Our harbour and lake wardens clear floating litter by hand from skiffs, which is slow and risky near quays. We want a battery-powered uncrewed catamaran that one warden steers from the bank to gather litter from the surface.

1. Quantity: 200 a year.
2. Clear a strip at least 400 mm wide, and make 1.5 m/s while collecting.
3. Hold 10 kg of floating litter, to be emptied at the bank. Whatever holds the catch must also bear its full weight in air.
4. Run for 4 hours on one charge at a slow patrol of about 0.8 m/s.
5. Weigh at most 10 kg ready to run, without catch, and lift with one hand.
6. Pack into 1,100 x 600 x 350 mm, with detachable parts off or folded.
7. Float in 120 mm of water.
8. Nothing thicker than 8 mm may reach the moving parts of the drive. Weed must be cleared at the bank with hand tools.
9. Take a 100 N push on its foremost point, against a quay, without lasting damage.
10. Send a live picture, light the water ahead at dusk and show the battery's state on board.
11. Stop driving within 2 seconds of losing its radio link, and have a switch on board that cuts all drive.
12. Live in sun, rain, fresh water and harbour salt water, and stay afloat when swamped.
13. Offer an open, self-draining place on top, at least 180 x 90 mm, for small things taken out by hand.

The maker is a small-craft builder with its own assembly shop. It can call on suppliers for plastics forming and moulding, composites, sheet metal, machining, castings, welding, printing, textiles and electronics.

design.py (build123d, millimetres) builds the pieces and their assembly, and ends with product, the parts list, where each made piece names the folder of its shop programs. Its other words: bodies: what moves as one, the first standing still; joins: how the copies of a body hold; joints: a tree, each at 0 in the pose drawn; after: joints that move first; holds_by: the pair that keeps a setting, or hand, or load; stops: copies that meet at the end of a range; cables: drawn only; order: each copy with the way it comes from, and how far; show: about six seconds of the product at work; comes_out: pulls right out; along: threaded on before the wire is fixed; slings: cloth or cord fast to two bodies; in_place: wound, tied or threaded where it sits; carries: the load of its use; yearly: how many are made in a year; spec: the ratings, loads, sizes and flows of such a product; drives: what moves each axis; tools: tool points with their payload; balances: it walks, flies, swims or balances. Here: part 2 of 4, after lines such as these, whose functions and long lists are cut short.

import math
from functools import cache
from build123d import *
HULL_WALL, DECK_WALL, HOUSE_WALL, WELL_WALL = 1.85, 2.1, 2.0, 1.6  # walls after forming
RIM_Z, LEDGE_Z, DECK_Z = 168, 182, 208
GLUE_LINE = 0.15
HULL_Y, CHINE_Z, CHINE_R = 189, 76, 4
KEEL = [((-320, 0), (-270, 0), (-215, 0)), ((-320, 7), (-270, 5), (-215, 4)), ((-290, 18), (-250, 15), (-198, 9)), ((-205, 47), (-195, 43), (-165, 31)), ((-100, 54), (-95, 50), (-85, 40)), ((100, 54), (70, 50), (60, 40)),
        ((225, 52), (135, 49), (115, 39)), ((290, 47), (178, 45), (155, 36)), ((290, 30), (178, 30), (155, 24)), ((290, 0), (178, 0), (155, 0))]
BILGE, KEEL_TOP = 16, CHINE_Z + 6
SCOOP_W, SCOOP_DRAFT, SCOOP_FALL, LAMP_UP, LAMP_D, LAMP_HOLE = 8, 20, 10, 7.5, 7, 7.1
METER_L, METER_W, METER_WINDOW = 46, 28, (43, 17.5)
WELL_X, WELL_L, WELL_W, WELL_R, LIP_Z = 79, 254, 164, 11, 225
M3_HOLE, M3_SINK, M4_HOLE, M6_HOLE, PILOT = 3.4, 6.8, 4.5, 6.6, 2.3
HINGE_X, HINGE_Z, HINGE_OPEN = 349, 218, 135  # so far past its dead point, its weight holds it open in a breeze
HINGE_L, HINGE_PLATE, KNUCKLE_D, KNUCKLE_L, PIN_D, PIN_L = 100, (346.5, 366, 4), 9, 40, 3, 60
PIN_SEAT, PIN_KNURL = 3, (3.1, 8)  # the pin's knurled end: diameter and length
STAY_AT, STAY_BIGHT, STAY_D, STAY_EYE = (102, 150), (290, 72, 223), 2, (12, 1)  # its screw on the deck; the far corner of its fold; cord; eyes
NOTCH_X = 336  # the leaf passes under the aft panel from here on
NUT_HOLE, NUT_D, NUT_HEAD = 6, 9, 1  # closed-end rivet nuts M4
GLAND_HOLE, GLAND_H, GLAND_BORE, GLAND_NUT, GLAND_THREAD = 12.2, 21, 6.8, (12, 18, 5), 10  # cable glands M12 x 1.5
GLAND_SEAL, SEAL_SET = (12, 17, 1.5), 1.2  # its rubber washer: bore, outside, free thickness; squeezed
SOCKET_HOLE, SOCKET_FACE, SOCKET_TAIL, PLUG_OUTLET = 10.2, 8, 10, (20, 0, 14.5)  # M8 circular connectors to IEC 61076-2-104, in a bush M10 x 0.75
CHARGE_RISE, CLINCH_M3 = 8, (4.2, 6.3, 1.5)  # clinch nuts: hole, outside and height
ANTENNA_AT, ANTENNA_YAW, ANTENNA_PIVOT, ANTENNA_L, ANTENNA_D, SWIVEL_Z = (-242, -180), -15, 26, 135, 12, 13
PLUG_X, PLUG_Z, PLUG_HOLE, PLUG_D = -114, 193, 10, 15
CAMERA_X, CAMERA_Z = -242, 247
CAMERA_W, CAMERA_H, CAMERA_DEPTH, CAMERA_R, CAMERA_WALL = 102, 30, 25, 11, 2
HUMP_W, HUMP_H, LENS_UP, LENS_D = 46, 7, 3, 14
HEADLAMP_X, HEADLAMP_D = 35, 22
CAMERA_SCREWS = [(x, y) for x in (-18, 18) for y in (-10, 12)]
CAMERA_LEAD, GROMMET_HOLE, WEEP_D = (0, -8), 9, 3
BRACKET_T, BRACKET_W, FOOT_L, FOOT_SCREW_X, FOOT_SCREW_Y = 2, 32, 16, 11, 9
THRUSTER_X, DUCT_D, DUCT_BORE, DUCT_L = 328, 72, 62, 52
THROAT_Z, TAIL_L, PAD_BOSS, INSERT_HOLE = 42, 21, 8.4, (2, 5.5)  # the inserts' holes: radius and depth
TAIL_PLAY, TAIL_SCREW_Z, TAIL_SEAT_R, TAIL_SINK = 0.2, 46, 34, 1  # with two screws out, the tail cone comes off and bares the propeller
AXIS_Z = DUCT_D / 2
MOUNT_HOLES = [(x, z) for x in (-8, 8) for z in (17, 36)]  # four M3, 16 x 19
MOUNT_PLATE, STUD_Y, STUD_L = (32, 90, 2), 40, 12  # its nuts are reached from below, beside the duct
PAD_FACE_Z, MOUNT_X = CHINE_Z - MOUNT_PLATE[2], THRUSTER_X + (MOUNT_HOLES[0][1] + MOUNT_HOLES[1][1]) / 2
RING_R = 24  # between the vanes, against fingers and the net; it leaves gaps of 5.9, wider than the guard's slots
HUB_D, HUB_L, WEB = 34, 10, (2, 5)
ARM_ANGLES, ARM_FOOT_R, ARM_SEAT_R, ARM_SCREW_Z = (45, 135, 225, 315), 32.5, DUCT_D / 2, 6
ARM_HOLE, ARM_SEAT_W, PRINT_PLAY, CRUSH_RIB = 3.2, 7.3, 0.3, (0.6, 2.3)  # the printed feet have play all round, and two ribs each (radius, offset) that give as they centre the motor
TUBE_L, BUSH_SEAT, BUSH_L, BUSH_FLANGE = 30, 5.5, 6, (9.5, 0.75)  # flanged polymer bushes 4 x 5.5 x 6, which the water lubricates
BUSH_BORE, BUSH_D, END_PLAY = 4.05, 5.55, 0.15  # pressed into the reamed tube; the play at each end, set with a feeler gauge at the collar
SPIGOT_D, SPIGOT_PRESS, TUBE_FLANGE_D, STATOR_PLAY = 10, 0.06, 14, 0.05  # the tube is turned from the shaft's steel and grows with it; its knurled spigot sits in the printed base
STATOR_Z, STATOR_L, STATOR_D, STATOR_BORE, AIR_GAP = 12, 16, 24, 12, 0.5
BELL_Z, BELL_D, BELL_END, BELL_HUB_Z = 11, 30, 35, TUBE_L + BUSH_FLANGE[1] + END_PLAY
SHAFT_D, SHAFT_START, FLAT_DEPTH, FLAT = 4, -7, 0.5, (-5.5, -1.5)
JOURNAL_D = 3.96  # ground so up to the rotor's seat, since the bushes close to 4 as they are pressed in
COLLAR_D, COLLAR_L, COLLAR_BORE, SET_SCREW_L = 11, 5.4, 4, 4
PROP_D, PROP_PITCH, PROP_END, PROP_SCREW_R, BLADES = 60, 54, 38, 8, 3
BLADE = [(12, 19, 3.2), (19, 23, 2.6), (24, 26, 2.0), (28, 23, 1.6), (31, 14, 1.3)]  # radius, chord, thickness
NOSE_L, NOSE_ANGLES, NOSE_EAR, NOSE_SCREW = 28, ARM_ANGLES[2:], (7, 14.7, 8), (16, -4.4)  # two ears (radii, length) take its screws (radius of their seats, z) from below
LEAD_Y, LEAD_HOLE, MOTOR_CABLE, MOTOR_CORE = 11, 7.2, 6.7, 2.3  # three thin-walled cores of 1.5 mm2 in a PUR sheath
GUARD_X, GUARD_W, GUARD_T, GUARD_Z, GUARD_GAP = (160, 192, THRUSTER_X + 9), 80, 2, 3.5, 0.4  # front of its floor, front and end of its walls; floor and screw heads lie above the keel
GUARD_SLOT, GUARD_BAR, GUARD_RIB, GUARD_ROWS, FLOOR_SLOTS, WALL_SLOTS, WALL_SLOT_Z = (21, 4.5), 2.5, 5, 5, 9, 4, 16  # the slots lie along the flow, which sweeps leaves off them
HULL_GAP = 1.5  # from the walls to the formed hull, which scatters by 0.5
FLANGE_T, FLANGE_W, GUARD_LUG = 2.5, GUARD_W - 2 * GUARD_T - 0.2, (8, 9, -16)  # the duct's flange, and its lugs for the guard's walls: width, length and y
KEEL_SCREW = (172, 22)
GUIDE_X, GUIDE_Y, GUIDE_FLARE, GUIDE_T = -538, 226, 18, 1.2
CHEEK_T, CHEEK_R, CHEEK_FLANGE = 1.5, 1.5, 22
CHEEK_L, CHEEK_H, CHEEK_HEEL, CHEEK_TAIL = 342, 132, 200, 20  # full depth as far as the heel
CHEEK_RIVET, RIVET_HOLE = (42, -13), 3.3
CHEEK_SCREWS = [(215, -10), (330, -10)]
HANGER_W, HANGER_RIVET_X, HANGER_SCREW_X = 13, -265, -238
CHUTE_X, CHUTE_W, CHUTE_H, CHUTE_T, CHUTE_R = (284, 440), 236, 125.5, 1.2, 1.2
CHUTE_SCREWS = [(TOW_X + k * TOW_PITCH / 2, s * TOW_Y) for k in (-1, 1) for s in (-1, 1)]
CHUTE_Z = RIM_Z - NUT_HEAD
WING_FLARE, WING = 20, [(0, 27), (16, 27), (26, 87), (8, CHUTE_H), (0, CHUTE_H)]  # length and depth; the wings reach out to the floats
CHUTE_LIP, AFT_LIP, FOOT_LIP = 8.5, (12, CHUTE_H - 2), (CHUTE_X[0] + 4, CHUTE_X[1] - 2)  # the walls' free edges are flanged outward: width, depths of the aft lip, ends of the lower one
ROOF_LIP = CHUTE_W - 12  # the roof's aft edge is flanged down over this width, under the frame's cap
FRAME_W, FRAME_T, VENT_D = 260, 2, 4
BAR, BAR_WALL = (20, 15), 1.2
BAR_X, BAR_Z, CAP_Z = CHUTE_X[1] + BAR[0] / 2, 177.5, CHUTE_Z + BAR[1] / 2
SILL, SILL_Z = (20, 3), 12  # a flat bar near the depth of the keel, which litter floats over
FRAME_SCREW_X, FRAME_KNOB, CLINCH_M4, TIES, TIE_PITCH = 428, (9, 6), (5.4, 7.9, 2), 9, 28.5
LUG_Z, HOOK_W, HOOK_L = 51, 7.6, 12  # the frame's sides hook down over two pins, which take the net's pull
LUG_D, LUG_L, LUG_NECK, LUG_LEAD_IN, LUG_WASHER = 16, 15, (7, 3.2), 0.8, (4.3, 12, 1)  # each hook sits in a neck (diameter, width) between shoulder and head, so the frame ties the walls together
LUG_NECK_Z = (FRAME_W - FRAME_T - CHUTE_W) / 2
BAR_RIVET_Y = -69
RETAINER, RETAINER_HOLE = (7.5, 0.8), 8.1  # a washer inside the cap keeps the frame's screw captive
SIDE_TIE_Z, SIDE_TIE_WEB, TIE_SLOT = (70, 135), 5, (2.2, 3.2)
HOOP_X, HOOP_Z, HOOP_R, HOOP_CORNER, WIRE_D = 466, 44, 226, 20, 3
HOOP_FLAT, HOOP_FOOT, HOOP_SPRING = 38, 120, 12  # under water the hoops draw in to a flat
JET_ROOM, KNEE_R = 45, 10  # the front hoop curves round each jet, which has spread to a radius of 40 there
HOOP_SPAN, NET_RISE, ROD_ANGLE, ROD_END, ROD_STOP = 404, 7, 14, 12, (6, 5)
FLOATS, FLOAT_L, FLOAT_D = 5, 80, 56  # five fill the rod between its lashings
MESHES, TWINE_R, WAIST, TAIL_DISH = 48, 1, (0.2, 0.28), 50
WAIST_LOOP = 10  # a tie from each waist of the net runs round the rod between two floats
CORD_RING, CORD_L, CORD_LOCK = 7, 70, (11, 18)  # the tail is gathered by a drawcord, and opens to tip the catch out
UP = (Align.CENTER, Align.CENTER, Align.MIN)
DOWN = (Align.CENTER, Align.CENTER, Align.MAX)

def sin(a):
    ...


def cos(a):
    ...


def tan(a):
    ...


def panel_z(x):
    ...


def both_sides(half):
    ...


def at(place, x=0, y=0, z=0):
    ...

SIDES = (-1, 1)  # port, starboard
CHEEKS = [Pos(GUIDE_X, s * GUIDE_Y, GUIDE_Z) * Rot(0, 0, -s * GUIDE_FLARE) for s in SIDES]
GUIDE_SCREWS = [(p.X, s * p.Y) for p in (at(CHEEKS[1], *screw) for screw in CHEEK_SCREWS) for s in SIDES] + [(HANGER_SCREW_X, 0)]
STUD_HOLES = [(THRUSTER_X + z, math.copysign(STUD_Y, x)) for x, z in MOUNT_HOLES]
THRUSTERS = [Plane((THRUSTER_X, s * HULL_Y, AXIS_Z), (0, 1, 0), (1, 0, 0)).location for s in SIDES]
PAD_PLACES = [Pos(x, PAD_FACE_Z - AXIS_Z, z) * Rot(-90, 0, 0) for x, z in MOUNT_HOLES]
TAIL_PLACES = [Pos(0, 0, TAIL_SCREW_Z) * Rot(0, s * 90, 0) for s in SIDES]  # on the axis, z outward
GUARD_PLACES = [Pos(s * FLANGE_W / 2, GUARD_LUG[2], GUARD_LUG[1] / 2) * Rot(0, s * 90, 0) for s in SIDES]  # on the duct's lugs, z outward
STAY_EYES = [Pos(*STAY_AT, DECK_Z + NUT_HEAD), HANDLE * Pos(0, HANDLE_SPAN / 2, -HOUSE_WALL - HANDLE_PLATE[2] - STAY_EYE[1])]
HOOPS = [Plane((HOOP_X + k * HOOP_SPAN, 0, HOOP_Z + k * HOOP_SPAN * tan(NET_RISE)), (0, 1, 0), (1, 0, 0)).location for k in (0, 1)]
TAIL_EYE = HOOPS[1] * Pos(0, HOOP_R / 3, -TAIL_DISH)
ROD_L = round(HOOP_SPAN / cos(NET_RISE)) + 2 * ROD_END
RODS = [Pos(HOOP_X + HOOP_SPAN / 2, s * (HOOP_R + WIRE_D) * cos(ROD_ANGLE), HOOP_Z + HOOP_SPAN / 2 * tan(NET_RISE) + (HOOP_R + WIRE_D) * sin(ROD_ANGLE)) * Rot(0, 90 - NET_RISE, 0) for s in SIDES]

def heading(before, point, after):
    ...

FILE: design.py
def make_hinge_leaf():
    def under(x, down=0):
        return x - HINGE_X, panel_z(x) - HOUSE_WALL / cos(15) - GLUE_LINE - down - HINGE_Z

    with BuildPart() as leaf:
        with BuildSketch(Plane.XZ):
            Circle(KNUCKLE_D / 2)
            Polygon(under(NOTCH_X - 28), under(NOTCH_X - 28, 4), under(NOTCH_X + 2, 5.2), (0, -KNUCKLE_D / 2 + 0.5), (0, 2), (NOTCH_X + 1 - HINGE_X, 0), under(NOTCH_X + 1), align=None)
        extrude(amount=KNUCKLE_L / 2, both=True)
        Cylinder(PIN_D / 2 + 0.15, KNUCKLE_L, rotation=(90, 0, 0), mode=Mode.SUBTRACT)
    return leaf.part


def make_stay():
    """It lies folded under the shut deckhouse, and is taut when that is open."""
    (x, y, z), (eye_d, eye_t), (low, high) = STAY_BIGHT, STAY_EYE, STAY_EYES
    well_end, well_side = WELL_X + WELL_L / 2, WELL_W / 2 + 30
    with BuildLine() as cord:
        FilletPolyline(at(low, 5, 0, eye_t), at(low, 14, 0, eye_t), (STAY_AT[0] + 40, STAY_AT[1], z), (x, STAY_AT[1], z), (x, y, z), (well_end + 30, y, z), (well_end, well_side, z), (STAY_AT[0] + 30, well_side, z), at(high, 16), at(high, 5.6), radius=8)
    with BuildPart() as stay:
        with BuildSketch(Plane(cord.wire() @ 0, z_dir=cord.wire() % 0)):
            Circle(STAY_D / 2 - 0.05)
        sweep(path=cord.wire())
        for eye, d in zip(STAY_EYES, (M4_HOLE, M6_HOLE)):
            with Locations(eye):
                Cylinder(eye_d / 2, eye_t, align=UP)
                Cylinder(d / 2, eye_t, align=UP, mode=Mode.SUBTRACT)
    return stay.part


def make_hinge_pin():
    with BuildPart() as pin:
        Cylinder(PIN_D / 2, PIN_L, align=UP)
        chamfer(pin.edges().filter_by(GeomType.CIRCLE), 0.4)
        with BuildSketch(Plane.XY.offset(PIN_L - PIN_KNURL[1] - 1)):
            with PolarLocations(PIN_KNURL[0] / 2 - 0.3, 12):
                RegularPolygon(0.3, 4)
        extrude(amount=PIN_KNURL[1])
    return pin.part


# Fittings

def make_marker_lamp():
    with BuildPart() as lamp:
        with Locations((0, 0, -7)):
            Cylinder(LAMP_D / 2, 10, align=UP)
        chamfer(lamp.faces().sort_by(Axis.Z)[-1].edges(), 0.6)
        with Locations((0, 0, 3.5)):
            Sphere(2.5)
    return lamp.part


def make_meter_case():
    with BuildPart() as meter:
        with BuildSketch():
            RectangleRounded(METER_L, METER_W, 1)
        extrude(amount=2)
        with BuildSketch():
            RectangleRounded(METER_WINDOW[0] - 1, 21, 4)
        extrude(amount=-10)
        with Locations((0, 0, 2)):
            Box(METER_L - 10, METER_W - 10, 1.5, align=DOWN, mode=Mode.SUBTRACT)
    return meter.part


def make_meter_display():
    with BuildPart() as display:
        Box(METER_L - 10, METER_W - 10, 1, align=UP)
        with Locations((0, 0, 1)), GridLocations(11, 6.5, 3, 2):  # three digits of seven segments
            Box(7, 7.5, 0.3, align=DOWN, mode=Mode.SUBTRACT)
        with Locations((0, 0, 1)), GridLocations(11, 6.5, 3, 2):
            Box(4.5, 5, 0.3, align=DOWN)
    return display.part


def make_drain_plug():
    with BuildPart() as plug:
        with BuildSketch(Plane.XZ):
            Polygon((0, 1.5), (PLUG_D / 2 - 1, 1.5), (PLUG_D / 2, 0.7), (PLUG_D / 2, 0), (PLUG_HOLE / 2 + 0.1, 0), (PLUG_HOLE / 2 + 0.1, -DECK_WALL), (PLUG_HOLE / 2 + 0.6, -DECK_WALL - 0.3), (PLUG_HOLE / 2 - 1, -6), (0, -6), align=None)
        revolve(axis=Axis.Z)
    return plug.part


def hex_nut(d, flats, height):
    with BuildPart() as nut:
        Cylinder(0.578 * flats, height, align=UP)
        chamfer(nut.edges().filter_by(GeomType.CIRCLE), 0.06 * flats)
        with BuildSketch():
            RegularPolygon(flats / 2, 6, major_radius=False)
            Circle(d / 2, mode=Mode.SUBTRACT)
        extrude(amount=height, mode=Mode.INTERSECT)
    return nut.part


def panel_part(thread, rise, body, depth):
    """A part that goes up through the deck: its threaded bush, and its body under the deck."""
    with BuildPart() as part:
        Cylinder(thread / 2, DECK_WALL + rise, align=UP)
        chamfer(part.faces().sort_by(Axis.Z)[-1].edges(), 0.4)
        Cylinder(body / 2, depth, align=DOWN)
    return part.part


def make_antenna_socket():
    return panel_part(6.35, 8, 9, 5)


def make_charge_socket():
    with BuildPart() as socket:  # a pair of sunk poles for each pack
        add(panel_part(12, CHARGE_RISE, 15, 12))
        with Locations((0, 0, DECK_WALL + CHARGE_RISE)), PolarLocations(2.5, 4):
            Cylinder(0.6, 9, align=DOWN, mode=Mode.SUBTRACT)
    return socket.part


def make_charge_cap():
    with BuildPart() as cap:  # its seal lies on z = 0
        with Locations((0, 0, -4)):
            Cylinder(7.5, 6, align=UP)
        chamfer(cap.faces().sort_by(Axis.Z)[-1].edges(), 0.8)
        Cylinder(6, 4, align=DOWN, mode=Mode.SUBTRACT)
    return cap.part


def make_deck_socket():
    with BuildPart() as socket:
        add(panel_part(10, SOCKET_FACE - DECK_WALL, 13, 2))
        Cylinder(4.5, SOCKET_TAIL, align=DOWN)
        with Locations((0, 0, SOCKET_FACE)):
            Cylinder(4, 7, align=DOWN, mode=Mode.SUBTRACT)
    return socket.part


def make_deck_plug():
    reach, _, height = PLUG_OUTLET
    with BuildPart() as plug:  # angled, with a coupling ring
        Cylinder(4.5, height + 4.5, align=UP)
        fillet(plug.faces().sort_by(Axis.Z)[-1].edges(), 2)
        Cylinder(5, 8, align=UP)
        Cylinder(4, 6, align=DOWN)
        with Locations(Pos(0, 0, height - 0.5) * Rot(0, 90, 0)):
            Cone(3.8, 3.2, reach, align=UP)
    return plug.part


def make_breather():
    with BuildPart() as breather:  # a membrane under its cap lets the hull breathe in the sun
        add(hex_nut(7, 17, 3))
        Cylinder(7.5, 7, align=UP)
        fillet(breather.faces().sort_by(Axis.Z)[-1].edges(), 2)
        Cylinder(6, 10, align=DOWN)
        Cylinder(3, 10, align=DOWN, mode=Mode.SUBTRACT)
    return breather.part


def make_main_switch():
    with BuildPart() as switch:
        add(panel_part(6, 4, 8, 1))
        with Locations((0, 0, -1)):
            Box(8, 13, 10, align=DOWN)
        with Locations((0, 0, DECK_WALL + 4)):
            Cone(1.3, 1.6, 11, align=UP)
    return switch.part


def make_switch_boot():
    with BuildPart() as boot:
        add(hex_nut(6, 8, 4.5))
        with Locations((0, 0, 4.5)):
            Cone(3.8, 2.8, 13, align=UP)
            fillet(boot.faces().sort_by(Axis.Z)[-1].edges(), 2)
            Cylinder(1.7, 11, align=UP, mode=Mode.SUBTRACT)
    return boot.part


def make_antenna_nut():
    with BuildPart() as nut:
        with Locations((0, 0, 2)):
            Cylinder(ANTENNA_D / 2 + 0.5, SWIVEL_Z - 2, align=UP)
            chamfer(nut.faces().sort_by(Axis.Z)[0].edges(), 0.8)
            Cylinder(6.35 / 2, 7, align=UP, mode=Mode.SUBTRACT)
        with Locations((0, 0, SWIVEL_Z)):
            Cylinder(3, 3, align=DOWN, mode=Mode.SUBTRACT)
    return nut.part


def make_antenna_foot():
    r = ANTENNA_D / 2
    with BuildPart() as foot:
        with Locations((0, 0, SWIVEL_Z)):
            Cylinder(r + 0.5, ANTENNA_PIVOT - r - SWIVEL_Z - 0.3, align=UP)
            chamfer(foot.faces().sort_by(Axis.Z)[-1].edges(), 0.8)
            Cylinder(3, 3, align=DOWN)
        with BuildSketch(Plane.XZ):
            with Locations((0, ANTENNA_PIVOT - r)):
                SlotCenterToCenter(2 * r, ANTENNA_D - 2, rotation=90)
        extrude(amount=2.2, both=True)
        with Locations((0, 0, ANTENNA_PIVOT)):
            Cylinder(1.5, ANTENNA_D - 1, rotation=(90, 0, 0))
    return foot.part


def make_antenna_rod():
    r = ANTENNA_D / 2
    with BuildPart() as rod:
        with BuildSketch() as side:
            Polygon((-r, 0), (-r, r), (30, r), (30, r + 0.3), (ANTENNA_L, r - 0.3), (ANTENNA_L, 0), align=None)
            fillet(side.vertices().group_by(Axis.X)[-1].sort_by(Axis.Y)[-1], 4)
        revolve(axis=Axis.X)
        with BuildSketch(Plane.XZ):  # the heel is rounded to swing over the foot
            Rectangle(r, r, align=Align.MAX)
            Circle(r, mode=Mode.SUBTRACT)
        extrude(amount=r, both=True, mode=Mode.SUBTRACT)
        Box(2 * r + 0.4, 4.4, 2 * r + 2, mode=Mode.SUBTRACT)
        Cylinder(1.5, 2 * r + 1, rotation=(90, 0, 0), mode=Mode.SUBTRACT)
    return rod.part


# Camera unit

def camera_outline(inset=0.0):
    with BuildSketch() as shape:
        RectangleRounded(CAMERA_W - 2 * inset, CAMERA_H - 2 * inset, CAMERA_R - inset)
        with Locations((0, CAMERA_H / 2 - inset)):
            Trapezoid(HUMP_W + 8 - inset, HUMP_H, 60, align=(Align.CENTER, Align.MIN))
        fillet(shape.vertices().group_by(Axis.Y)[-1], 3 - inset)
    return shape.sketch


def make_camera_housing():
    with BuildPart() as housing:
        extrude(camera_outline(), CAMERA_DEPTH)
        chamfer(housing.faces().sort_by(Axis.Z)[-1].edges(), 1.5)
        with Locations((0, LENS_UP, CAMERA_DEPTH)):  # lens hood
            Cylinder(LENS_D / 2 + 2, 6, align=UP)
        with Locations((0, 0, CAMERA_DEPTH)), GridLocations(2 * HEADLAMP_X, 0, 2, 1):  # lamp rims
            Cylinder(HEADLAMP_D / 2 + 1.5, 1.5, align=UP)
        extrude(camera_outline(CAMERA_WALL), CAMERA_DEPTH - 3, mode=Mode.SUBTRACT)
        with Locations(CAMERA_SCREWS):
            Cylinder(3.6, CAMERA_DEPTH - 2, align=UP)
            Cylinder(PILOT / 2, 11, align=UP, mode=Mode.SUBTRACT)
        with Locations((0, LENS_UP, CAMERA_DEPTH)):
            Cylinder(LENS_D / 2 + 0.1, 14, mode=Mode.SUBTRACT)
        with Locations((0, 0, CAMERA_DEPTH)), GridLocations(2 * HEADLAMP_X, 0, 2, 1):
            Cylinder(HEADLAMP_D / 2 + 0.1, 14, mode=Mode.SUBTRACT)
        with Locations((0, -CAMERA_H / 2, CAMERA_DEPTH / 2)):  # spray runs out here
            Cylinder(WEEP_D / 2, 3 * CAMERA_WALL, rotation=(90, 0, 0), mode=Mode.SUBTRACT)
    return housing.part


def bracket_face(reach):
    """The upright of the camera bracket, which closes the housing and cools the lamps; its stalk reaches so far down."""
    with BuildSketch() as face:
        add(camera_outline())
        Rectangle(BRACKET_W, reach, align=(Align.CENTER, Align.MAX))
        with Locations(CAMERA_SCREWS):
            Circle(M3_HOLE / 2, mode=Mode.SUBTRACT)
        with Locations(CAMERA_LEAD):
            Circle(GROMMET_HOLE / 2, mode=Mode.SUBTRACT)
    return face.sketch


def make_camera_bracket():
    drop, t = CAMERA_Z - DECK_Z, BRACKET_T
    with BuildPart() as bracket:
        extrude(bracket_face(drop - 2 * t), -t)
        with BuildSketch(Plane.YZ):
            Polygon((2 * t - drop, 0), (-drop, 0), (-drop, -FOOT_L), (t - drop, -FOOT_L), (t - drop, -2 * t), (2 * t - drop, -2 * t), align=None)
            fillet(vertices().filter_by(lambda v: v.X == -drop and v.Y == 0), 2 * t - 0.01)
            with Locations((2 * t - drop, -2 * t)):
                Circle(t, mode=Mode.SUBTRACT)
        extrude(amount=BRACKET_W / 2, both=True)
        with Locations([(s * FOOT_SCREW_Y, -drop, -FOOT_SCREW_X) for s in SIDES]):
            Cylinder(M3_HOLE / 2, 4 * t, rotation=(90, 0, 0), mode=Mode.SUBTRACT)
    return bracket.part


def make_camera_module():
    with BuildPart() as camera:
        Box(19, 19, 10, align=DOWN)
        Cylinder(LENS_D / 2, 8, align=UP)
        with Locations((0, 0, 8)):
            Cone(3, 5.5, 1.5, align=DOWN, mode=Mode.SUBTRACT)
    return camera.part


def make_headlamp():
    with BuildPart() as lamp:
        Cylinder(HEADLAMP_D / 2, CAMERA_DEPTH + 1, align=UP)
        with Locations((0, 0, CAMERA_DEPTH + 1)):
            Cone(3, HEADLAMP_D / 2 - 1.5, 9, align=DOWN, mode=Mode.SUBTRACT)  # reflector
            Cylinder(HEADLAMP_D / 2 - 1, 1.5, align=DOWN, mode=Mode.SUBTRACT)
    return lamp.part


def make_headlamp_glass():
    with BuildPart() as glass:
        Cylinder(HEADLAMP_D / 2 - 1, 1.5, align=DOWN)
    return glass.part


def make_grommet():
    with BuildPart() as grommet:
        with Locations((0, 0, -BRACKET_T / 2)):
            Cylinder(GROMMET_HOLE / 2 + 0.4, BRACKET_T + 3)
            Cylinder(GROMMET_HOLE / 2 + 1, BRACKET_T, mode=Mode.SUBTRACT)
            Cylinder(GROMMET_HOLE / 2, BRACKET_T)
            Cylinder(3.2, 6, mode=Mode.SUBTRACT)
    return grommet.part


# Thruster

def arm_places(r, z=ARM_SCREW_Z, angles=ARM_ANGLES):
    return [Rot(0, 0, a) * Pos(r, 0, z) * Rot(0, 90, 0) for a in angles]


def duct_moulding():
    r, bore = DUCT_D / 2, DUCT_BORE / 2
    with BuildPart() as pad:  # two pairs of bosses, each tied by a rib
        with Locations(PAD_PLACES):
            Cone(PAD_BOSS / 2 + 0.3, PAD_BOSS / 2, 10, align=DOWN)
        with BuildSketch(Plane.XZ.offset(AXIS_Z - PAD_FACE_Z)):
            for (x, front), (_, back) in (MOUNT_HOLES[:2], MOUNT_HOLES[2:]):
                with Locations((x, (front + back) / 2)):
                    Rectangle(2.2, back - front)
        extrude(amount=10, taper=-0.8)
        Cone(r - 1, bore + 1, DUCT_L, align=UP, mode=Mode.SUBTRACT)
    with BuildPart() as flange:  # closes the guard's channel, and backs its floor and walls
        with BuildSketch():
            with Locations((0, GUARD_Z - AXIS_Z)):
                RectangleRounded(FLANGE_W, CHINE_Z - GUARD_GAP - GUARD_Z, 1, align=(Align.CENTER, Align.MIN))
        extrude(amount=FLANGE_T)
        with BuildSketch(Plane.XY.offset(FLANGE_T)):
            with Locations((0, GUARD_LUG[2])):
                Rectangle(FLANGE_W, GUARD_LUG[0])
        extrude(amount=GUARD_LUG[1] - FLANGE_T, taper=0.6)
        Cylinder(r - 1.5, DUCT_L, align=UP, mode=Mode.SUBTRACT)
    with BuildPart() as duct:
        with BuildSketch(Plane.XZ):
            with BuildLine():
                Polyline((r - 2.5, 0), (r - 1, 0), (r, FLANGE_T), (r - (HUB_L - FLANGE_T) * tan(0.6), HUB_L), (bore + 3.2, DUCT_L), (bore + 0.6, DUCT_L), (bore + 0.1, DUCT_L - 0.6), (bore, THROAT_Z), (bore + 0.3, 13))
                TangentArc((bore + 0.3, 13), (r - 2.5, 0), tangent=(0.012, -1))
            make_face()
        revolve(axis=Axis.Z)
        add([pad.part, flange.part])
        with Locations(PAD_PLACES + GUARD_PLACES):
            Cylinder(*INSERT_HOLE, align=DOWN, mode=Mode.SUBTRACT)
        for angle in ARM_ANGLES:  # seats of the arms
            with BuildSketch(Plane(Rot(0, 0, angle)).offset(HUB_L)):
                with Locations((ARM_FOOT_R - 2.95, 0)):
                    Rectangle(6, ARM_SEAT_W)
            extrude(amount=-HUB_L, taper=-0.6, mode=Mode.SUBTRACT)
    return duct.part


def make_duct():
    with BuildPart() as duct:
        add(duct_moulding())
        with Locations(arm_places(ARM_SEAT_R)):
            Cylinder(ARM_HOLE / 2, 10, mode=Mode.SUBTRACT)
        with Locations([place * Pos(0, 0, TAIL_SEAT_R + TAIL_SINK) for place in TAIL_PLACES]):
            CounterSinkHole(M3_HOLE / 2, M3_SINK / 2 + TAIL_SINK, 6, counter_sink_angle=90)
    return duct.part


def make_tail_cone():
    hub, tip, end = HUB_D / 2, THROAT_Z + TAIL_L, DUCT_L - 2
    reach = DUCT_BORE / 2 - TAIL_PLAY
    with BuildPart() as tail:
        with BuildSketch(Plane.XZ):
            with BuildLine():
                Polyline((0, tip - 2.5), (0, tip), (2, tip))
                Spline((2, tip), (hub, THROAT_Z), tangents=((1, -0.5), (0.05, -1)))
                Line((hub, THROAT_Z), (hub - 2, THROAT_Z))
                Spline((hub - 2, THROAT_Z), (0, tip - 2.5), tangents=((-0.05, 1), (-1, 0.2)))
            make_face()
            Polygon((RING_R - 1.1, THROAT_Z), (RING_R + 1.1, THROAT_Z), (RING_R + 0.8, end - 1), (RING_R - 0.8, end - 1), align=None)
        revolve(axis=Axis.Z)
        for angle in range(0, 360, 90):  # vanes
            with BuildSketch(Plane(Rot(0, 0, angle)).offset(THROAT_Z)):
                Polygon((hub - 1, -1.2), (reach + 1, -1.2), (reach + 1, 1.2), (hub - 1, 1.2), align=None)
            with BuildSketch(Plane(Rot(0, 0, angle)).offset(end)):
                Polygon((hub - 3, -0.8), (reach + 1, -0.8), (reach + 1, 0.8), (hub - 3, 0.8), align=None)
            loft()
        with Locations([place * Pos(0, 0, reach) for place in TAIL_PLACES]):
            Cylinder(3.6, INSERT_HOLE[1] + 3, align=DOWN)
            Cylinder(*INSERT_HOLE, align=DOWN, mode=Mode.SUBTRACT)
        Cylinder(reach, tip + 1, align=UP, mode=Mode.INTERSECT)
    return tail.part


def mount_plate_blank():
    with BuildPart() as plate:
        with BuildSketch():
            RectangleRounded(*MOUNT_PLATE[:2], 5)
            with Locations([(x - MOUNT_X, y) for x, y in STUD_HOLES]):
                Circle(M3_HOLE / 2, mode=Mode.SUBTRACT)
        extrude(amount=MOUNT_PLATE[2])
    return plate.part


def make_mount_plate():
    with BuildPart() as plate:
        add(mount_plate_blank())
        with Locations([(THRUSTER_X + z - MOUNT_X, x, MOUNT_PLATE[2]) for x, z in MOUNT_HOLES]):
            CounterSinkHole(M3_HOLE / 2, M3_SINK / 2, counter_sink_angle=90)
    return plate.part


def make_motor_base():
    seat, foot, (rib, rib_y), (ear_in, ear_out, ear_l) = SPIGOT_D / 2, ARM_FOOT_R - PRINT_PLAY, CRUSH_RIB, NOSE_EAR
    with BuildPart() as base:
        with BuildSketch(Plane.XZ):
            Polygon((seat + 0.3, 0), (ear_in, 0), (ear_in, WEB[0]), (HUB_D / 2 - 2.5, WEB[0]), (HUB_D / 2 - 2.5, 0), (HUB_D / 2, 0), (HUB_D / 2, HUB_L), (HUB_D / 2 - 2.5, HUB_L), (HUB_D / 2 - 2.5, WEB[1]), (7.2, WEB[1]), (7.2, HUB_L),
                    (seat + 0.4, HUB_L), (seat, HUB_L - 0.4), (seat, 0.3), align=None)
        revolve(axis=Axis.Z)
        with BuildSketch():  # feet
            with PolarLocations(foot - 4, 4, ARM_ANGLES[0]):
                Rectangle(8, ARM_SEAT_W - 2 * PRINT_PLAY)
        extrude(amount=HUB_L)
        with PolarLocations(ARM_FOOT_R + 0.05 - rib, 4, ARM_ANGLES[0]), GridLocations(0, 2 * rib_y, 1, 2):  # their ribs, which run out to a lead-in
            Cylinder(rib, HUB_L - 2, align=UP)
            with Locations((0, 0, HUB_L - 2)):
                Cone(rib, 0.2, 1.5, align=UP)
        for angle in ARM_ANGLES:  # streamlined arms
            with BuildSketch(Plane(Rot(0, 0, angle) * Pos(HUB_D / 2 - 1.5, 0, HUB_L / 2) * Rot(0, 90, 0))):
                Ellipse(HUB_L / 2 - 0.3, 2)
            extrude(amount=ARM_FOOT_R - HUB_D / 2 - 5)
        with BuildSketch(Plane.XY.offset(WEB[0])):  # ears for the nose cone
            with Locations([Rot(0, 0, a) * Pos(ear_in - 0.2, 0) for a in NOSE_ANGLES]):
                Rectangle(ear_out, 7.2, align=(Align.MIN, Align.CENTER))
            Circle(ear_out, mode=Mode.INTERSECT)
        extrude(amount=-WEB[0] - ear_l)
        with Locations(arm_places(ear_out + 1, NOSE_SCREW[1], NOSE_ANGLES)):
            Cylinder(PILOT / 2, ear_out - ear_in + 2, align=DOWN, mode=Mode.SUBTRACT)
        with Locations(arm_places(foot)):
            Cylinder(PILOT / 2, 7.2, align=DOWN, mode=Mode.SUBTRACT)
        with Locations((0, LEAD_Y), (0, -LEAD_Y)):  # the cable, and cooling water
            Cylinder(LEAD_HOLE / 2, HUB_L, align=UP, mode=Mode.SUBTRACT)
    return base.part


def make_bearing_tube():
    with BuildPart() as tube:  # spigot, flange and the stator's seat; the bushes sit in its ends
        Cylinder((SPIGOT_D + SPIGOT_PRESS) / 2, HUB_L, align=UP)
        with Locations((0, 0, HUB_L)):
            Cylinder(TUBE_FLANGE_D / 2, STATOR_Z - HUB_L, align=UP)
            Cylinder((STATOR_BORE - STATOR_PLAY) / 2, TUBE_L - HUB_L, align=UP)
        Cylinder(BUSH_SEAT / 2, TUBE_L, align=UP, mode=Mode.SUBTRACT)
        ends = tube.edges().filter_by(GeomType.CIRCLE).group_by(Axis.Z)
        chamfer(ends[0] + ends[-1], 0.3)
    return tube.part


def ramp_z(x):
    (top, _), (foot, _), _ = KEEL[-1]
    return KEEL_TOP * (x - foot) / (top - foot)


def guard_rows():
    """The middles of the rows of slots; the ribs between them run across the floor and on up the walls."""
    return [THRUSTER_X - 7 - GUARD_SLOT[0] / 2 - k * (GUARD_SLOT[0] + GUARD_RIB) for k in range(GUARD_ROWS)]


def guard_floor():
    """The flat of the guard's floor, in the float's frame."""
    with BuildSketch() as floor:
        with Locations((GUARD_X[0], 0)):
            Rectangle(THRUSTER_X - GUARD_GAP - GUARD_X[0], GUARD_W - 4 * GUARD_T, align=(Align.MIN, Align.CENTER))
        fillet(floor.vertices().group_by(Axis.X)[0], 6)
        with Locations([(x, 0) for x in guard_rows()]), GridLocations(0, GUARD_SLOT[1] + GUARD_BAR, 1, FLOOR_SLOTS):
            SlotOverall(*GUARD_SLOT, mode=Mode.SUBTRACT)
        with Locations((KEEL_SCREW[0], 0)), GridLocations(0, 2 * KEEL_SCREW[1], 1, 2):
            Circle(M4_HOLE / 2, mode=Mode.SUBTRACT)
    return floor.sketch


def guard_wall():
    """A side wall: x, and the height over the keel. Its front edge follows the ramp, and its end laps the duct's flange."""
    (_, front, end), foot, top, heel = GUARD_X, GUARD_Z + 2 * GUARD_T, CHINE_Z - HULL_GAP, THRUSTER_X - GUARD_GAP
    knee = front + (CHINE_Z - ramp_z(front)) / (ramp_z(1) - ramp_z(0))
    levels = [WALL_SLOT_Z + k * (GUARD_SLOT[1] + GUARD_BAR) for k in range(WALL_SLOTS)]
    with BuildSketch() as wall:
        Polygon((front, foot), (heel, foot), (end, foot + end - heel - GUARD_RIB), (end, top), (knee, top), (front, ramp_z(front) - HULL_GAP), align=None)
        with Locations([(x, z) for x in guard_rows() for z in levels if z + GUARD_SLOT[1] < ramp_z(x - GUARD_SLOT[0] / 2)]):
            SlotOverall(*GUARD_SLOT, mode=Mode.SUBTRACT)
        with Locations((THRUSTER_X + GUARD_LUG[1] / 2, AXIS_Z + GUARD_LUG[2])):
            Circle(M3_HOLE / 2, mode=Mode.SUBTRACT)
    return wall.sketch


def bend_up(length, t):
    """A bend that runs along x and turns a floor up toward +y; the floor ends at y = 0."""
    with BuildPart() as bend:
        with BuildSketch(Plane.YZ):
            with Locations((0, 2 * t)):
                Circle(2 * t)
                Circle(t, mode=Mode.SUBTRACT)
                Rectangle(3 * t, 3 * t, align=(Align.MIN, Align.MAX), mode=Mode.INTERSECT)
        extrude(amount=length)
    return bend.part


def make_intake_guard():
    floor, wall, bend = guard_floor(), guard_wall(), bend_up(THRUSTER_X - GUARD_GAP - GUARD_X[1], GUARD_T)
    with BuildPart() as guard:
        with Locations((GUARD_X[1], GUARD_W / 2 - 2 * GUARD_T, GUARD_Z)):
            add(bend)
        extrude(Plane.XZ.offset(-GUARD_W / 2) * wall, GUARD_T, dir=(0, -1, 0))
        mirror(about=Plane.XZ)
        extrude(Plane.XY.offset(GUARD_Z) * floor, GUARD_T)
    return guard.part

def make_nose_cone():
    with BuildPart() as nose:
        with BuildSketch(Plane.XZ):
            Ellipse(HUB_D / 2, NOSE_L)
            Ellipse(HUB_D / 2 - 2, NOSE_L - 2, mode=Mode.SUBTRACT)
            Rectangle(HUB_D, NOSE_L, align=(Align.MIN, Align.MAX), mode=Mode.INTERSECT)
        revolve(axis=Axis.Z)
        Cylinder(HUB_D / 2 - 1.5, NOSE_EAR[2] + 1, align=DOWN)  # a plain bore, which lies on the base's two ears
        Cylinder(NOSE_EAR[1], NOSE_EAR[2] + 1, align=DOWN, mode=Mode.SUBTRACT)
        with Locations(arm_places(*NOSE_SCREW, NOSE_ANGLES)):
            Cylinder(M3_HOLE / 2, 6, mode=Mode.SUBTRACT)
            Cylinder(3.1, 3, align=UP, mode=Mode.SUBTRACT)
        with BuildSketch(Plane.XZ.offset(-6)):  # slot for the cable
            with Locations((0, -10)):
                SlotOverall(32, LEAD_HOLE + 0.4, rotation=90)
        extrude(amount=-HUB_D / 2, mode=Mode.SUBTRACT)
    return nose.part


def make_stator():
    with BuildPart() as stator:
        with BuildSketch():
            Circle(STATOR_D / 2)
            Circle(STATOR_D / 2 - 1, mode=Mode.SUBTRACT)
            with PolarLocations(STATOR_D / 2, 9, 20):
                Rectangle(4, 1.6, mode=Mode.SUBTRACT)
            with PolarLocations(STATOR_D / 2 - 3, 9):
                Rectangle(5, 2.4)
            Circle(STATOR_BORE / 2 + 1.4)
            Circle(STATOR_BORE / 2, mode=Mode.SUBTRACT)
        extrude(amount=STATOR_L)
        with Locations((0, 0, STATOR_L / 2)), PolarLocations(STATOR_D / 2 - 3, 9):  # coated windings
            Box(3, 4.8, STATOR_L + 3)
    return stator.part


def make_rotor():
    inside, hub, ring = BELL_END - 3, BUSH_FLANGE[0] / 2 - 0.25, BELL_D / 2 - 1.2
    with BuildPart() as rotor:
        with BuildSketch(Plane.XZ):
            Polygon((ring, BELL_Z), (BELL_D / 2, BELL_Z), (BELL_D / 2, BELL_END - 0.5), (BELL_D / 2 - 0.5, BELL_END), (SHAFT_D / 2 - 0.01, BELL_END), (SHAFT_D / 2 - 0.01, BELL_HUB_Z), (hub, BELL_HUB_Z), (hub, inside), (ring, inside), align=None)
        revolve(axis=Axis.Z)
        with Locations((0, 0, STATOR_Z)), PolarLocations(STATOR_D / 2 + AIR_GAP, 12):  # magnets
            Box(1.4, 5, STATOR_L, align=(Align.MIN, Align.CENTER, Align.MIN))
        with Locations((0, 0, inside)), GridLocations(2 * PROP_SCREW_R, 0, 2, 1):
            Cylinder(1.5, 3, align=UP, mode=Mode.SUBTRACT)
    return rotor.part


def make_shaft():
    with BuildPart() as shaft:
        with Locations((0, 0, SHAFT_START)):
            Cylinder(JOURNAL_D / 2, BELL_HUB_Z - SHAFT_START, align=UP)
        with Locations((0, 0, BELL_HUB_Z)):
            Cylinder(SHAFT_D / 2, BELL_END - BELL_HUB_Z, align=UP)
        ends = shaft.edges().filter_by(GeomType.CIRCLE).group_by(Axis.Z)
        chamfer(ends[0] + ends[-1], 0.3)
        with Locations((0, SHAFT_D / 2 - FLAT_DEPTH, FLAT[0])):
            Box(SHAFT_D, SHAFT_D, FLAT[1] - FLAT[0], align=(Align.CENTER, Align.MIN, Align.MIN), mode=Mode.SUBTRACT)
    return shaft.part


def make_collar():
    with BuildPart() as collar:
        Cylinder(COLLAR_D / 2, COLLAR_L)
        chamfer(collar.edges().filter_by(GeomType.CIRCLE), 0.3)
        Cylinder(COLLAR_BORE / 2, 2 * COLLAR_L, mode=Mode.SUBTRACT)
        with Locations(Rot(-90, 0, 0)):
            Cylinder(1.5, COLLAR_D, align=UP, mode=Mode.SUBTRACT)
    return collar.part


def make_bush():
    flange, t = BUSH_FLANGE
    with BuildPart() as bush:  # the flanges take the thrust: ahead from the rotor's hub, astern from the collar
        Cylinder(BUSH_D / 2, BUSH_L - t, align=DOWN)
        chamfer(bush.faces().sort_by(Axis.Z)[0].edges(), 0.3)
        Cylinder(flange / 2, t, align=UP)
        Cylinder(BUSH_BORE / 2, 2 * BUSH_L, mode=Mode.SUBTRACT)
    return bush.part


def make_starboard_propeller():
    with BuildPart() as blade:
        for r, chord, thickness in BLADE:
            with BuildSketch(Plane.YZ.offset(r)):
                with Locations((0, (BELL_Z + PROP_END) / 2)):
                    Ellipse(chord / 2, thickness / 2, rotation=math.degrees(math.atan(PROP_PITCH / (2 * math.pi * r))))
        loft()
        Cylinder(PROP_D / 2, PROP_END, align=UP, mode=Mode.INTERSECT)
    with BuildPart() as prop:
        with Locations((0, 0, BELL_Z)):
            Cylinder(HUB_D / 2, PROP_END - BELL_Z, align=UP)
        with PolarLocations(0, BLADES):
            add(blade.part)
        with Locations((0, 0, BELL_Z)):
            Cylinder(BELL_D / 2 + 0.15, BELL_END - BELL_Z, align=UP, mode=Mode.SUBTRACT)
            Cone(BELL_D / 2 + 0.6, BELL_D / 2, 0.6, align=UP, mode=Mode.SUBTRACT)
        with Locations((0, 0, BELL_END)), GridLocations(2 * PROP_SCREW_R, 0, 2, 1):
            Cylinder(M3_HOLE / 2, PROP_END - BELL_END, align=UP, mode=Mode.SUBTRACT)
    return prop.part


def mirrored(part):
    with BuildPart() as other:
        add(mirror(part, Plane.XZ, mode=Mode.PRIVATE))
    return other.part


def make_port_propeller():
    return mirrored(make_starboard_propeller())


# Bow guide

def guide_outline():
    bend = -CHEEK_R - CHEEK_T
    edge = [at(CHEEKS[1], x, bend) for x in (-bend * tan(GUIDE_FLARE), CHEEK_L)]
    return both_sides([(p.X, p.Y) for p in edge])[::-1]


def make_guide_roof():
    rivet = at(CHEEKS[1], *CHEEK_RIVET)
    with BuildPart() as roof:
        with BuildSketch():
            Polygon(*guide_outline(), align=None)
            with Locations([(rivet.X, s * rivet.Y) for s in SIDES] + [(HANGER_RIVET_X, 0)]):
                Circle(RIVET_HOLE / 2, mode=Mode.SUBTRACT)
            with Locations(GUIDE_SCREWS):
                Circle(M4_HOLE / 2, mode=Mode.SUBTRACT)
        extrude(amount=GUIDE_T)
    return roof.part


def make_guide_hanger():
    with BuildPart() as hanger:  # holds up the middle of the roof
        with BuildSketch():
            with Locations(((HANGER_RIVET_X + HANGER_SCREW_X) / 2, 0)):
                SlotCenterToCenter(HANGER_SCREW_X - HANGER_RIVET_X, HANGER_W)
            with Locations((HANGER_SCREW_X, 0)):
                Circle(M4_HOLE / 2, mode=Mode.SUBTRACT)
            with Locations((HANGER_RIVET_X, 0)):
                Circle(RIVET_HOLE / 2, mode=Mode.SUBTRACT)
        extrude(amount=CHEEK_T)
    return hanger.part


def cheek_flange():
    bend = -CHEEK_R - CHEEK_T
    return [(0, bend), (CHEEK_FLANGE * tan(GUIDE_FLARE), -CHEEK_FLANGE), (CHEEK_L, -CHEEK_FLANGE), (CHEEK_L, bend)]


def cheek_wall():
    """Along the cheek, and down from the end of the bend."""
    depth = CHEEK_H - CHEEK_R - CHEEK_T
    return [(0, 0), (CHEEK_L, 0), (CHEEK_L, CHEEK_TAIL), (CHEEK_HEEL, depth), (0, depth)]


def cheek_holes():
    return [(CHEEK_RIVET, RIVET_HOLE), *[(screw, M4_HOLE) for screw in CHEEK_SCREWS]]


def make_starboard_cheek():
    with BuildPart() as cheek:
        with BuildSketch():
            Polygon(*cheek_flange(), align=None)
            for place, d in cheek_holes():
                with Locations(place):
                    Circle(d / 2, mode=Mode.SUBTRACT)
        extrude(amount=CHEEK_T, dir=(0, 0, 1))
        with BuildSketch(Plane.XZ):
            Polygon(*[(x, -CHEEK_R - down) for x, down in cheek_wall()], align=None)
        extrude(amount=CHEEK_T, dir=(0, -1, 0))
        with BuildSketch(Plane.YZ):
            with Locations((-CHEEK_R - CHEEK_T, -CHEEK_R)):
                Circle(CHEEK_R + CHEEK_T)
                Circle(CHEEK_R, mode=Mode.SUBTRACT)
                Rectangle(5, 5, align=Align.MIN, mode=Mode.INTERSECT)
        extrude(amount=CHEEK_L)
    return cheek.part


def make_port_cheek():
    return mirrored(make_starboard_cheek())


# Stern chute, net frame and net

def chute_lip(length):
    """A flange that turns out toward +y from the lower edge of a wall; that edge runs along x, with its outer face on y = 0."""
    with BuildPart() as lip:
        with BuildSketch(Plane.YZ):
            with Locations((CHUTE_R, 0)):
                Circle(CHUTE_R + CHUTE_T)
                Circle(CHUTE_R, mode=Mode.SUBTRACT)
                Rectangle(CHUTE_LIP, CHUTE_LIP, align=Align.MAX, mode=Mode.INTERSECT)
            with Locations((CHUTE_R, -CHUTE_R)):
                Rectangle(CHUTE_LIP - CHUTE_R, CHUTE_T, align=(Align.MIN, Align.MAX))
        extrude(amount=length)
    return lip.part


def make_chute():
    (front, back), top = CHUTE_X, WING[0][1]
    with BuildPart() as wing:  # about the axis of its bend
        with BuildSketch(Plane.YZ):
            with Locations((-CHUTE_R, -top)):
                Rectangle(CHUTE_T, CHUTE_H - top, align=Align.MAX)
        revolve(axis=Axis((0, 0, 0), (0, 0, -1)), revolution_arc=WING_FLARE)
        with BuildSketch(Plane.XZ.rotated((0, 0, -WING_FLARE)).offset(CHUTE_R)):
            Polygon(*[(-length, -depth) for length, depth in WING], align=None)
        extrude(amount=CHUTE_T)
    foot_lip = Pos(FOOT_LIP[0], CHUTE_W / 2, -CHUTE_H) * chute_lip(FOOT_LIP[1] - FOOT_LIP[0])
    aft_lip = Pos(back, CHUTE_W / 2, -AFT_LIP[1]) * Rot(0, -90, 0) * chute_lip(AFT_LIP[1] - AFT_LIP[0])
    roof_lip = Plane((back, -ROOF_LIP / 2, -CHUTE_T), (0, 1, 0), (-1, 0, 0)) * chute_lip(ROOF_LIP)
    with BuildPart() as chute:
        with BuildSketch(Plane.YZ.offset(front)):
            RectangleRounded(CHUTE_W, 2 * CHUTE_H, CHUTE_R + CHUTE_T, align=(Align.CENTER, Align.MAX))
            offset(amount=-CHUTE_T, mode=Mode.SUBTRACT)
        extrude(amount=back - front)
        split(bisect_by=Plane.XY.offset(-CHUTE_H), keep=Keep.TOP)
        for starboard in (Pos(front, CHUTE_W / 2 + CHUTE_R) * wing.part, foot_lip, aft_lip):
            add([starboard, starboard.mirror(Plane.XZ)])
        add(roof_lip)
        with Locations(CHUTE_SCREWS):
            Cylinder(M4_HOLE / 2, 4 * CHUTE_T, mode=Mode.SUBTRACT)
        with Locations((FRAME_SCREW_X, 0)):
            Cylinder(CLINCH_M4[0] / 2, 4 * CHUTE_T, mode=Mode.SUBTRACT)
        with Locations((FRAME_SCREW_X, 0, LUG_Z - CHUTE_Z)):
            Cylinder(M4_HOLE / 2, FRAME_W, rotation=(90, 0, 0), mode=Mode.SUBTRACT)
    return chute.part


def make_lug_pin():
    neck, width = LUG_NECK
    with BuildPart() as pin:  # its shoulder is screwed to the chute's wall at z = 0
        Cylinder(LUG_D / 2, LUG_L, align=UP)
        chamfer(pin.edges().filter_by(GeomType.CIRCLE), 0.3)
        with Locations((0, 0, LUG_NECK_Z)):
            Cylinder(LUG_D, width, mode=Mode.SUBTRACT)
            chamfer(pin.edges(Select.LAST).filter_by(GeomType.CIRCLE), LUG_LEAD_IN)
            Cylinder(neck / 2, width)
        Cylinder(2, LUG_L, align=UP, mode=Mode.SUBTRACT)
    return pin.part


def box_bar():
    with BuildPart() as bar:
        with BuildSketch(Plane.XZ):
            RectangleRounded(*BAR, BAR_WALL + 0.3)
            offset(amount=-BAR_WALL, mode=Mode.SUBTRACT)
        extrude(amount=FRAME_W / 2 - FRAME_T, both=True)
    return bar.part


def make_frame_bar():
    with BuildPart() as bar:
        add(box_bar())
        with Locations((0, BAR_RIVET_Y)):
            Cylinder(RIVET_HOLE / 2, BAR[1], align=UP, mode=Mode.SUBTRACT)
    return bar.part


def make_frame_sill():
    with BuildPart() as sill:
        Box(SILL[0], FRAME_W - 2 * FRAME_T, SILL[1])
    return sill.part


def make_frame_cap():
    with BuildPart() as cap:
        add(box_bar())
        Cylinder(M4_HOLE / 2, 2 * BAR[1], mode=Mode.SUBTRACT)
        Cylinder(RETAINER_HOLE / 2, BAR[1], align=DOWN, mode=Mode.SUBTRACT)
    return cap.part


def make_frame_side():
    x, z, front, foot = BAR[0] / 2, BAR[1] / 2, FRAME_SCREW_X - BAR[0] / 2, SILL_Z - SILL[1]
    mouth, jaws = LUG_Z - HOOK_L, [FRAME_SCREW_X + s * HOOK_W / 2 for s in SIDES]
    with BuildPart() as side:
        with BuildSketch() as plate:
            Polygon((front, CHUTE_Z - 10), (BAR_X - x - 5, LUG_Z + 2 * HOOK_L), (front, LUG_Z + HOOK_L), (front, mouth), (jaws[0] - 2.5, mouth), (jaws[0], mouth + 5), (jaws[1], mouth + 5),
                    (BAR_X - x, foot), (BAR_X + x, foot), (BAR_X + x, BAR_Z + z), (BAR_X - x, BAR_Z + z), (front, CAP_Z + z), align=None)
            fillet(plate.vertices().filter_by(lambda v: v.Y != mouth + 5), 1)
            with Locations((FRAME_SCREW_X, LUG_Z)):
                Circle(HOOK_W / 2, mode=Mode.SUBTRACT)
                Rectangle(HOOK_W, HOOK_L - 5, align=(Align.CENTER, Align.MAX), mode=Mode.SUBTRACT)
            with Locations((FRAME_SCREW_X, CAP_Z), (BAR_X, BAR_Z)):  # the bars drain
                Circle(VENT_D / 2, mode=Mode.SUBTRACT)
            with Locations([(BAR_X + x - SIDE_TIE_WEB, height) for height in SIDE_TIE_Z]):
                Rectangle(*TIE_SLOT, align=(Align.MAX, Align.CENTER), mode=Mode.SUBTRACT)
        extrude(amount=FRAME_T)
    return side.part


def make_net_tie(bar):
    x, z = bar[0] / 2, bar[1] / 2
    with BuildPart() as tie:  # round a bar of this section and the net's hem
        with BuildSketch(Plane.XZ):
            with BuildSketch() as bundle:
                Rectangle(*bar)
                with Locations((x + WIRE_D / 2, 0)):
                    Circle(WIRE_D / 2)
                    Rectangle(WIRE_D / 2, WIRE_D, align=(Align.MAX, Align.CENTER))
            offset(amount=1)
            add(bundle.sketch, mode=Mode.SUBTRACT)
        extrude(amount=1.25, both=True)
        with Locations((x - 3, 0, z + 0.5)):
            Box(5, 4.7, 3, align=UP)
    return tie.part


def hoop_line(inset=0.0):
    """The rear hoop's centre line, from the middle of its flat bottom."""
    r, corner, spring = HOOP_R - inset, HOOP_CORNER - inset, Vector(cos(HOOP_SPRING), sin(HOOP_SPRING))
    low, high = Vector(HOOP_FOOT, HOOP_CORNER - HOOP_FLAT), spring * (HOOP_R - HOOP_CORNER)
    out = (high - low).normalized().rotate(Axis.Z, -90) * corner
    with BuildLine() as line:
        Line((0.5, low.Y - corner), (low.X, low.Y - corner))
        RadiusArc((low.X, low.Y - corner), low + out, -corner)
        Line(low + out, high + out)
        RadiusArc(high + out, spring * r, -corner)
        RadiusArc(spring * r, (0, r), -r)
        mirror(about=Plane.YZ)
    return line.wire()


def front_hoop_line(inset=0.0):
    """The front hoop's centre line: flat bottom, upright, round the jet, and out to the arch."""
    jet, r, knee = Vector(HULL_Y, AXIS_Z - HOOP_Z), HOOP_R - inset, KNEE_R - inset
    flat, side, shoulder, foot = inset - HOOP_FLAT, jet.X - JET_ROOM - inset, jet.Y + JET_ROOM + inset, jet.X - JET_ROOM - HOOP_CORNER
    high = Vector(math.sqrt((r - knee) ** 2 - (shoulder + knee) ** 2), shoulder + knee)
    with BuildLine() as line:
        Line((0.5, flat), (foot, flat))
        RadiusArc((foot, flat), (side, HOOP_CORNER - HOOP_FLAT), inset - HOOP_CORNER)
        Line((side, HOOP_CORNER - HOOP_FLAT), (side, jet.Y))
        RadiusArc((side, jet.Y), (jet.X, shoulder), JET_ROOM + inset)
        Line((jet.X, shoulder), (high.X, shoulder))
        RadiusArc((high.X, shoulder), high.normalized() * r, -knee)
        RadiusArc(high.normalized() * r, (0, r), -r)
        mirror(about=Plane.YZ)
    return line.wire()


def hoop_lines(inset):
    return front_hoop_line(inset), hoop_line(inset)


def wire_along(line):
    with BuildPart() as wire:
        with BuildSketch(Plane(line @ 0, z_dir=line % 0)):
            Circle(WIRE_D / 2)
        sweep(path=line)
    return wire.part


def make_front_hoop():
    return wire_along(front_hoop_line())


def make_hoop():
    return wire_along(hoop_line())


def make_hoop_sleeve():
    with BuildPart() as sleeve:
        Cylinder(WIRE_D / 2 + 0.6, 16)
        Cylinder(WIRE_D / 2, 16, mode=Mode.SUBTRACT)
    return sleeve.part


def make_float_rod():
    with BuildPart() as rod:
        Cylinder(WIRE_D / 2, ROD_L)
        chamfer(rod.edges().filter_by(GeomType.CIRCLE), 0.5)
    return rod.part


def make_rod_stop():
    with BuildPart() as stop:  # keeps the rod from slipping out of its lashing
        Cylinder(ROD_STOP[0] / 2, ROD_STOP[1])
        chamfer(stop.edges().filter_by(GeomType.CIRCLE), 0.6)
        Cylinder(WIRE_D / 2, ROD_STOP[1], mode=Mode.SUBTRACT)
    return stop.part


def make_float():
    with BuildPart() as egg:
        with BuildSketch(Plane.XZ):
            Ellipse(FLOAT_D / 2, FLOAT_L / 2 + 1)
            with Locations((WIRE_D / 2 + 0.25, 0)):
                Rectangle(FLOAT_D, FLOAT_L, align=(Align.MIN, Align.CENTER), mode=Mode.INTERSECT)
        revolve(axis=Axis.Z)
    return egg.part


def make_hoop_tie():
    with BuildPart() as tie:  # round the hoop and the net's hem
        with BuildSketch():
            SlotCenterToCenter(WIRE_D, WIRE_D + 2)
            with Locations((WIRE_D + 1.8, 0)):
                Rectangle(3, 4.5)
            SlotCenterToCenter(WIRE_D, WIRE_D, mode=Mode.SUBTRACT)
        extrude(amount=1.8, both=True)
    return tie.part


def make_lashing():
    with BuildPart() as lashing:  # aslant round the float rod, the hoop and the hem
        with BuildSketch():
            SlotOverall(3 * WIRE_D + 3, 7.6)
            SlotOverall(3 * WIRE_D, 4.6, mode=Mode.SUBTRACT)
        extrude(amount=0.75, both=True)
        fillet(lashing.edges().filter_by(Axis.Z, reverse=True), 0.6)
    return lashing.part


def twine(points):
    """One strand of the net through these points."""
    rails = [[], [], []]
    for k, p in enumerate(points):
        along = heading(points[max(k - 1, 0)], p, points[min(k + 1, len(points) - 1)]).normalized()
        out = (Vector(0.8, 0, 0) * (1 if along.X < 0.3 else 0) + Vector(0, p.Y, p.Z - BAR_Z / 2).normalized()) if not k else out
        out = (out - along * out.dot(along)).normalized()
        for rail, turn in zip(rails, (0, 120, 240)):
            rail.append(p + (out * cos(turn) + along.cross(out) * sin(turn)) * TWINE_R)
    curves = [Edge.make_spline(rail, parameters=list(range(len(points)))) for rail in rails]
    sides = [Face.make_surface_from_curves(a, b) for a, b in zip(curves, curves[1:] + curves[:1])]
    return Solid(Shell(sides + [Face(Wire.make_polygon([rail[k] for rail in rails])) for k in (0, -1)]))


def make_net():
    hems, middle, eye = hoop_lines(WIRE_D), Vector(0, HOOP_R / 8), (HOOPS[1].inverse() * TAIL_EYE).position
    with BuildLine() as mouth:
        half = (FRAME_W - FRAME_T) / 2
        FilletPolyline((0.5, SILL_Z), (half, SILL_Z), (half, BAR_Z), (-half, BAR_Z), (-half, SILL_Z), (-0.5, SILL_Z), radius=6)
    frame = Plane.YZ.offset(BAR_X + BAR[0] / 2 + WIRE_D / 2).location
    on_front, on_hem = ([hem @ ((k + 0.5) / MESHES) for k in range(MESHES)] for hem in hems)
    on_mouth = [at(frame, *mouth.wire() @ ((k + 0.5) / MESHES)) for k in range(MESHES)]

    def flare(k, t):
        return on_mouth[k] * (1 - t) + at(HOOPS[0], *on_front[k]) * t + Vector(9 * sin(180 * t))

    def bag(k, t):
        p, sag = on_front[k] * (1 - t) + on_hem[k] * t - middle, max(sin(180 * t), 0) ** 0.6
        return at(HOOPS[0], p.X * (1 - WAIST[0] * sag), middle.Y + p.Y * (1 - WAIST[1] * sag)) + (HOOPS[1].position - HOOPS[0].position) * t

    def tail(k, t):
        return at(HOOPS[1], (1 - 0.96 * t) * on_hem[k].X, eye.Y + (1 - 0.96 * t) * (on_hem[k].Y - eye.Y), eye.Z * t * t)

    strands = [twine([panel((k + lay * i) % MESHES, i / rows) for i in range(rows + 1)]) for panel, rows in ((flare, 4), (bag, 16), (tail, 8)) for lay in (-1, 1) for k in range(MESHES)]
    ropes = [frame * wire_along(mouth.wire()), *(place * wire_along(hem) for place, hem in zip(HOOPS, hems))]

    # The bag is laced shut along its top, with a knot at each mesh.
    seam = [bag(MESHES // 2, i / 16) for i in range(17)]
    ropes += [wire_along(Edge.make_spline(seam[1:-1])), *(Pos(p) * Sphere(WIRE_D) for p in seam[1:-1])]

    # A twine holds each side of its waist out to the floats.
    for rod in RODS:
        groove = rod * Pos(0, 0, FLOAT_L / 2)
        node = min((bag(k, 10 / 16) for k in range(MESHES)), key=lambda p: (p - groove.position).length)
        inboard = (groove.inverse() * Pos(node)).position
        start = at(groove, *Vector(inboard.X, inboard.Y).normalized() * WAIST_LOOP)
        ropes += [groove * Torus(WAIST_LOOP, TWINE_R), twine([start, at(groove, inboard.X * 0.7, inboard.Y * 0.7), node])]

    ropes += [TAIL_EYE * Torus(CORD_RING, WIRE_D), TAIL_EYE * wire_along(Edge.make_line((0, CORD_RING, 0), (0, CORD_RING, CORD_L))), TAIL_EYE * Pos(0, CORD_RING, CORD_LOCK[0]) * cord_lock()]
    return Compound(strands + [solid for rope in ropes for solid in rope.solids()])


def cord_lock():
    d, length = CORD_LOCK
    with BuildPart() as lock:  # barrel and sprung plunger, across the cord
        Cylinder(d / 2, length, rotation=(0, 90, 0))
        fillet(lock.edges().filter_by(GeomType.CIRCLE), 2)
        with Locations(Rot(0, 90, 0)):
            Cylinder(d / 2 - 2.2, length / 2 + 5, align=UP)
        Cylinder(WIRE_D / 2, d + 1, mode=Mode.SUBTRACT)
    return lock.part


# Standard parts

def pan_screw(d, length, head, height, point=0.4):
    with BuildPart() as screw:
        Cylinder(head / 2, height, align=UP)
        fillet(screw.faces().sort_by(Axis.Z)[-1].edges(), 0.55 * height)
        with Locations((0, 0, height)):
            for turn in (0, 90):
                Box(0.55 * head, 0.12 * head, 0.6 * height, rotation=(0, 0, turn), align=DOWN, mode=Mode.SUBTRACT)
        Cylinder(d / 2, length, align=DOWN)
        chamfer(screw.faces().sort_by(Axis.Z)[0].edges(), point)
    return screw.part


def make_m3_screw(length):
    return pan_screw(3, length, 5.6, 2.4)


def make_m4_screw(length):
    return pan_screw(4, length, 8, 3.1)


def make_tapping_screw(length):
    return pan_screw(2.9, length, 5.5, 2.4, 1)


def make_button_screw():
    with BuildPart() as screw:
        Cylinder(5.25, 3.3, align=UP)
        fillet(screw.faces().sort_by(Axis.Z)[-1].edges(), 2.7)
        with BuildSketch(Plane.XY.offset(3.3)):
            RegularPolygon(2, 6, major_radius=False)
        extrude(amount=-2, mode=Mode.SUBTRACT)
        Cylinder(3, 16, align=DOWN)
        chamfer(screw.faces().sort_by(Axis.Z)[0].edges(), 0.6)
    return screw.part


def make_stud():
    with BuildPart() as stud:
        Cylinder(1.5, STUD_L, align=UP)
        chamfer(stud.faces().sort_by(Axis.Z)[-1].edges(), 0.36)
    return stud.part


def make_countersunk_screw(length):
    with BuildPart() as screw:
        Cylinder(1.5, length, align=DOWN)
        Cone(1.5, 3.36, 1.86, align=DOWN)
        with BuildSketch():
            RegularPolygon(1, 6, major_radius=False)
        extrude(amount=-1.3, mode=Mode.SUBTRACT)
    return screw.part


def make_set_screw():
    with BuildPart() as screw:
        Cylinder(1.5, SET_SCREW_L, align=DOWN)
        chamfer(screw.faces().sort_by(Axis.Z)[0].edges(), 0.35)
        with BuildSketch():
            RegularPolygon(0.75, 6, major_radius=False)
        extrude(amount=-1.2, mode=Mode.SUBTRACT)
    return screw.part


def make_wing_screw():
    with BuildPart() as screw:  # DIN 316, M6 x 16
        Cone(6.5, 5.5, 8, align=UP)
        for side in SIDES:
            with BuildSketch(Plane.XZ):
                with Locations((side * 11, 11.5)):
                    Circle(5.5)
                with Locations((side * 2.75, 4.4)):
                    Rectangle(2.75, 5.6)
                make_hull()
            extrude(amount=1.65, both=True)
        Cylinder(3, 16, align=DOWN)
        chamfer(screw.faces().sort_by(Axis.Z)[0].edges(), 0.6)
    return screw.part


def make_insert():
    with BuildPart() as insert:
        Cylinder(2, 4, align=DOWN)
        Cylinder(1.5, 4, align=DOWN, mode=Mode.SUBTRACT)
    return insert.part


def make_rivet_nut():
    with BuildPart() as nut:  # closed end; drawn before it is set
        Cylinder(NUT_D / 2, NUT_HEAD, align=UP)
        Cylinder(NUT_HOLE / 2 - 0.02, 15, align=DOWN)
        chamfer(nut.faces().sort_by(Axis.Z)[0].edges(), 0.4)
        with Locations((0, 0, NUT_HEAD)):
            Cylinder(2, 15, align=DOWN, mode=Mode.SUBTRACT)
            Cylinder(2.1, 5.5, align=DOWN, mode=Mode.SUBTRACT)
    return nut.part


def make_clinch_nut(d, hole, outside, height):
    with BuildPart() as nut:
        Cylinder(outside / 2, height, align=UP)
        Cylinder(hole / 2, 0.9, align=DOWN)
        Cylinder(d / 2, 6, mode=Mode.SUBTRACT)
    return nut.part


def make_thumb_screw(length, head, height):
    with BuildPart() as screw:
        Cylinder(head / 2, height, align=UP)
        chamfer(screw.edges().filter_by(GeomType.CIRCLE), 0.6)
        with PolarLocations(head / 2, 2 * head):  # knurl
            Box(0.6, 0.6, height, rotation=(0, 0, 45), align=UP, mode=Mode.SUBTRACT)
        Cylinder(2, length, align=DOWN)
        chamfer(screw.faces().sort_by(Axis.Z)[0].edges(), 0.4)
    return screw.part


def washer(bore, outside, thickness):
    with BuildPart() as ring:
        Cylinder(outside / 2, thickness, align=UP)
        Cylinder(bore / 2, thickness, align=UP, mode=Mode.SUBTRACT)
    return ring.part


def make_blind_rivet(grip):
    with BuildPart() as rivet:  # 3.2, dome head, as set
        with BuildSketch(Plane.XZ):
            with BuildLine():
                Polyline((1, 1.3), (1, -grip - 3.2), (1.7, -grip - 3.2), (2.3, -grip - 1.3), (2.1, -grip), (1.6, -grip), (1.6, 0), (3.35, 0), (3.35, 0.45))
                RadiusArc((3.35, 0.45), (1, 1.3), -5)
            make_face()
        revolve(axis=Axis.Z)
    return rivet.part


def make_gland():
    with BuildPart() as gland:  # body and dome nut, with the seal closed on the cable
        with Locations((0, 0, 1)):
            add(hex_nut(7, 15, 4))
        with Locations((0, 0, 6)):
            add(hex_nut(7, 15, 7.5))
        Cylinder(7.2, GLAND_H, align=UP)
        fillet(gland.faces().sort_by(Axis.Z)[-1].edges().sort_by(SortBy.RADIUS)[-1], 3)
        Cylinder(GLAND_SEAL[1] / 2, 1, align=UP)
        Cylinder(6, GLAND_THREAD, align=DOWN)
        Cylinder(GLAND_BORE / 2, 2 * GLAND_H, mode=Mode.SUBTRACT)
    return gland.part


# Where the copies stand

FLIP, ACROSS = Rot(180, 0, 0), Rot(90, 0, 0)


def on_thrusters(*places):
    return [thruster * place for thruster in THRUSTERS for place in places]


def in_floats(x, z, inboard=0):
    return [Pos(x, s * (HULL_Y - inboard), z) for s in SIDES]
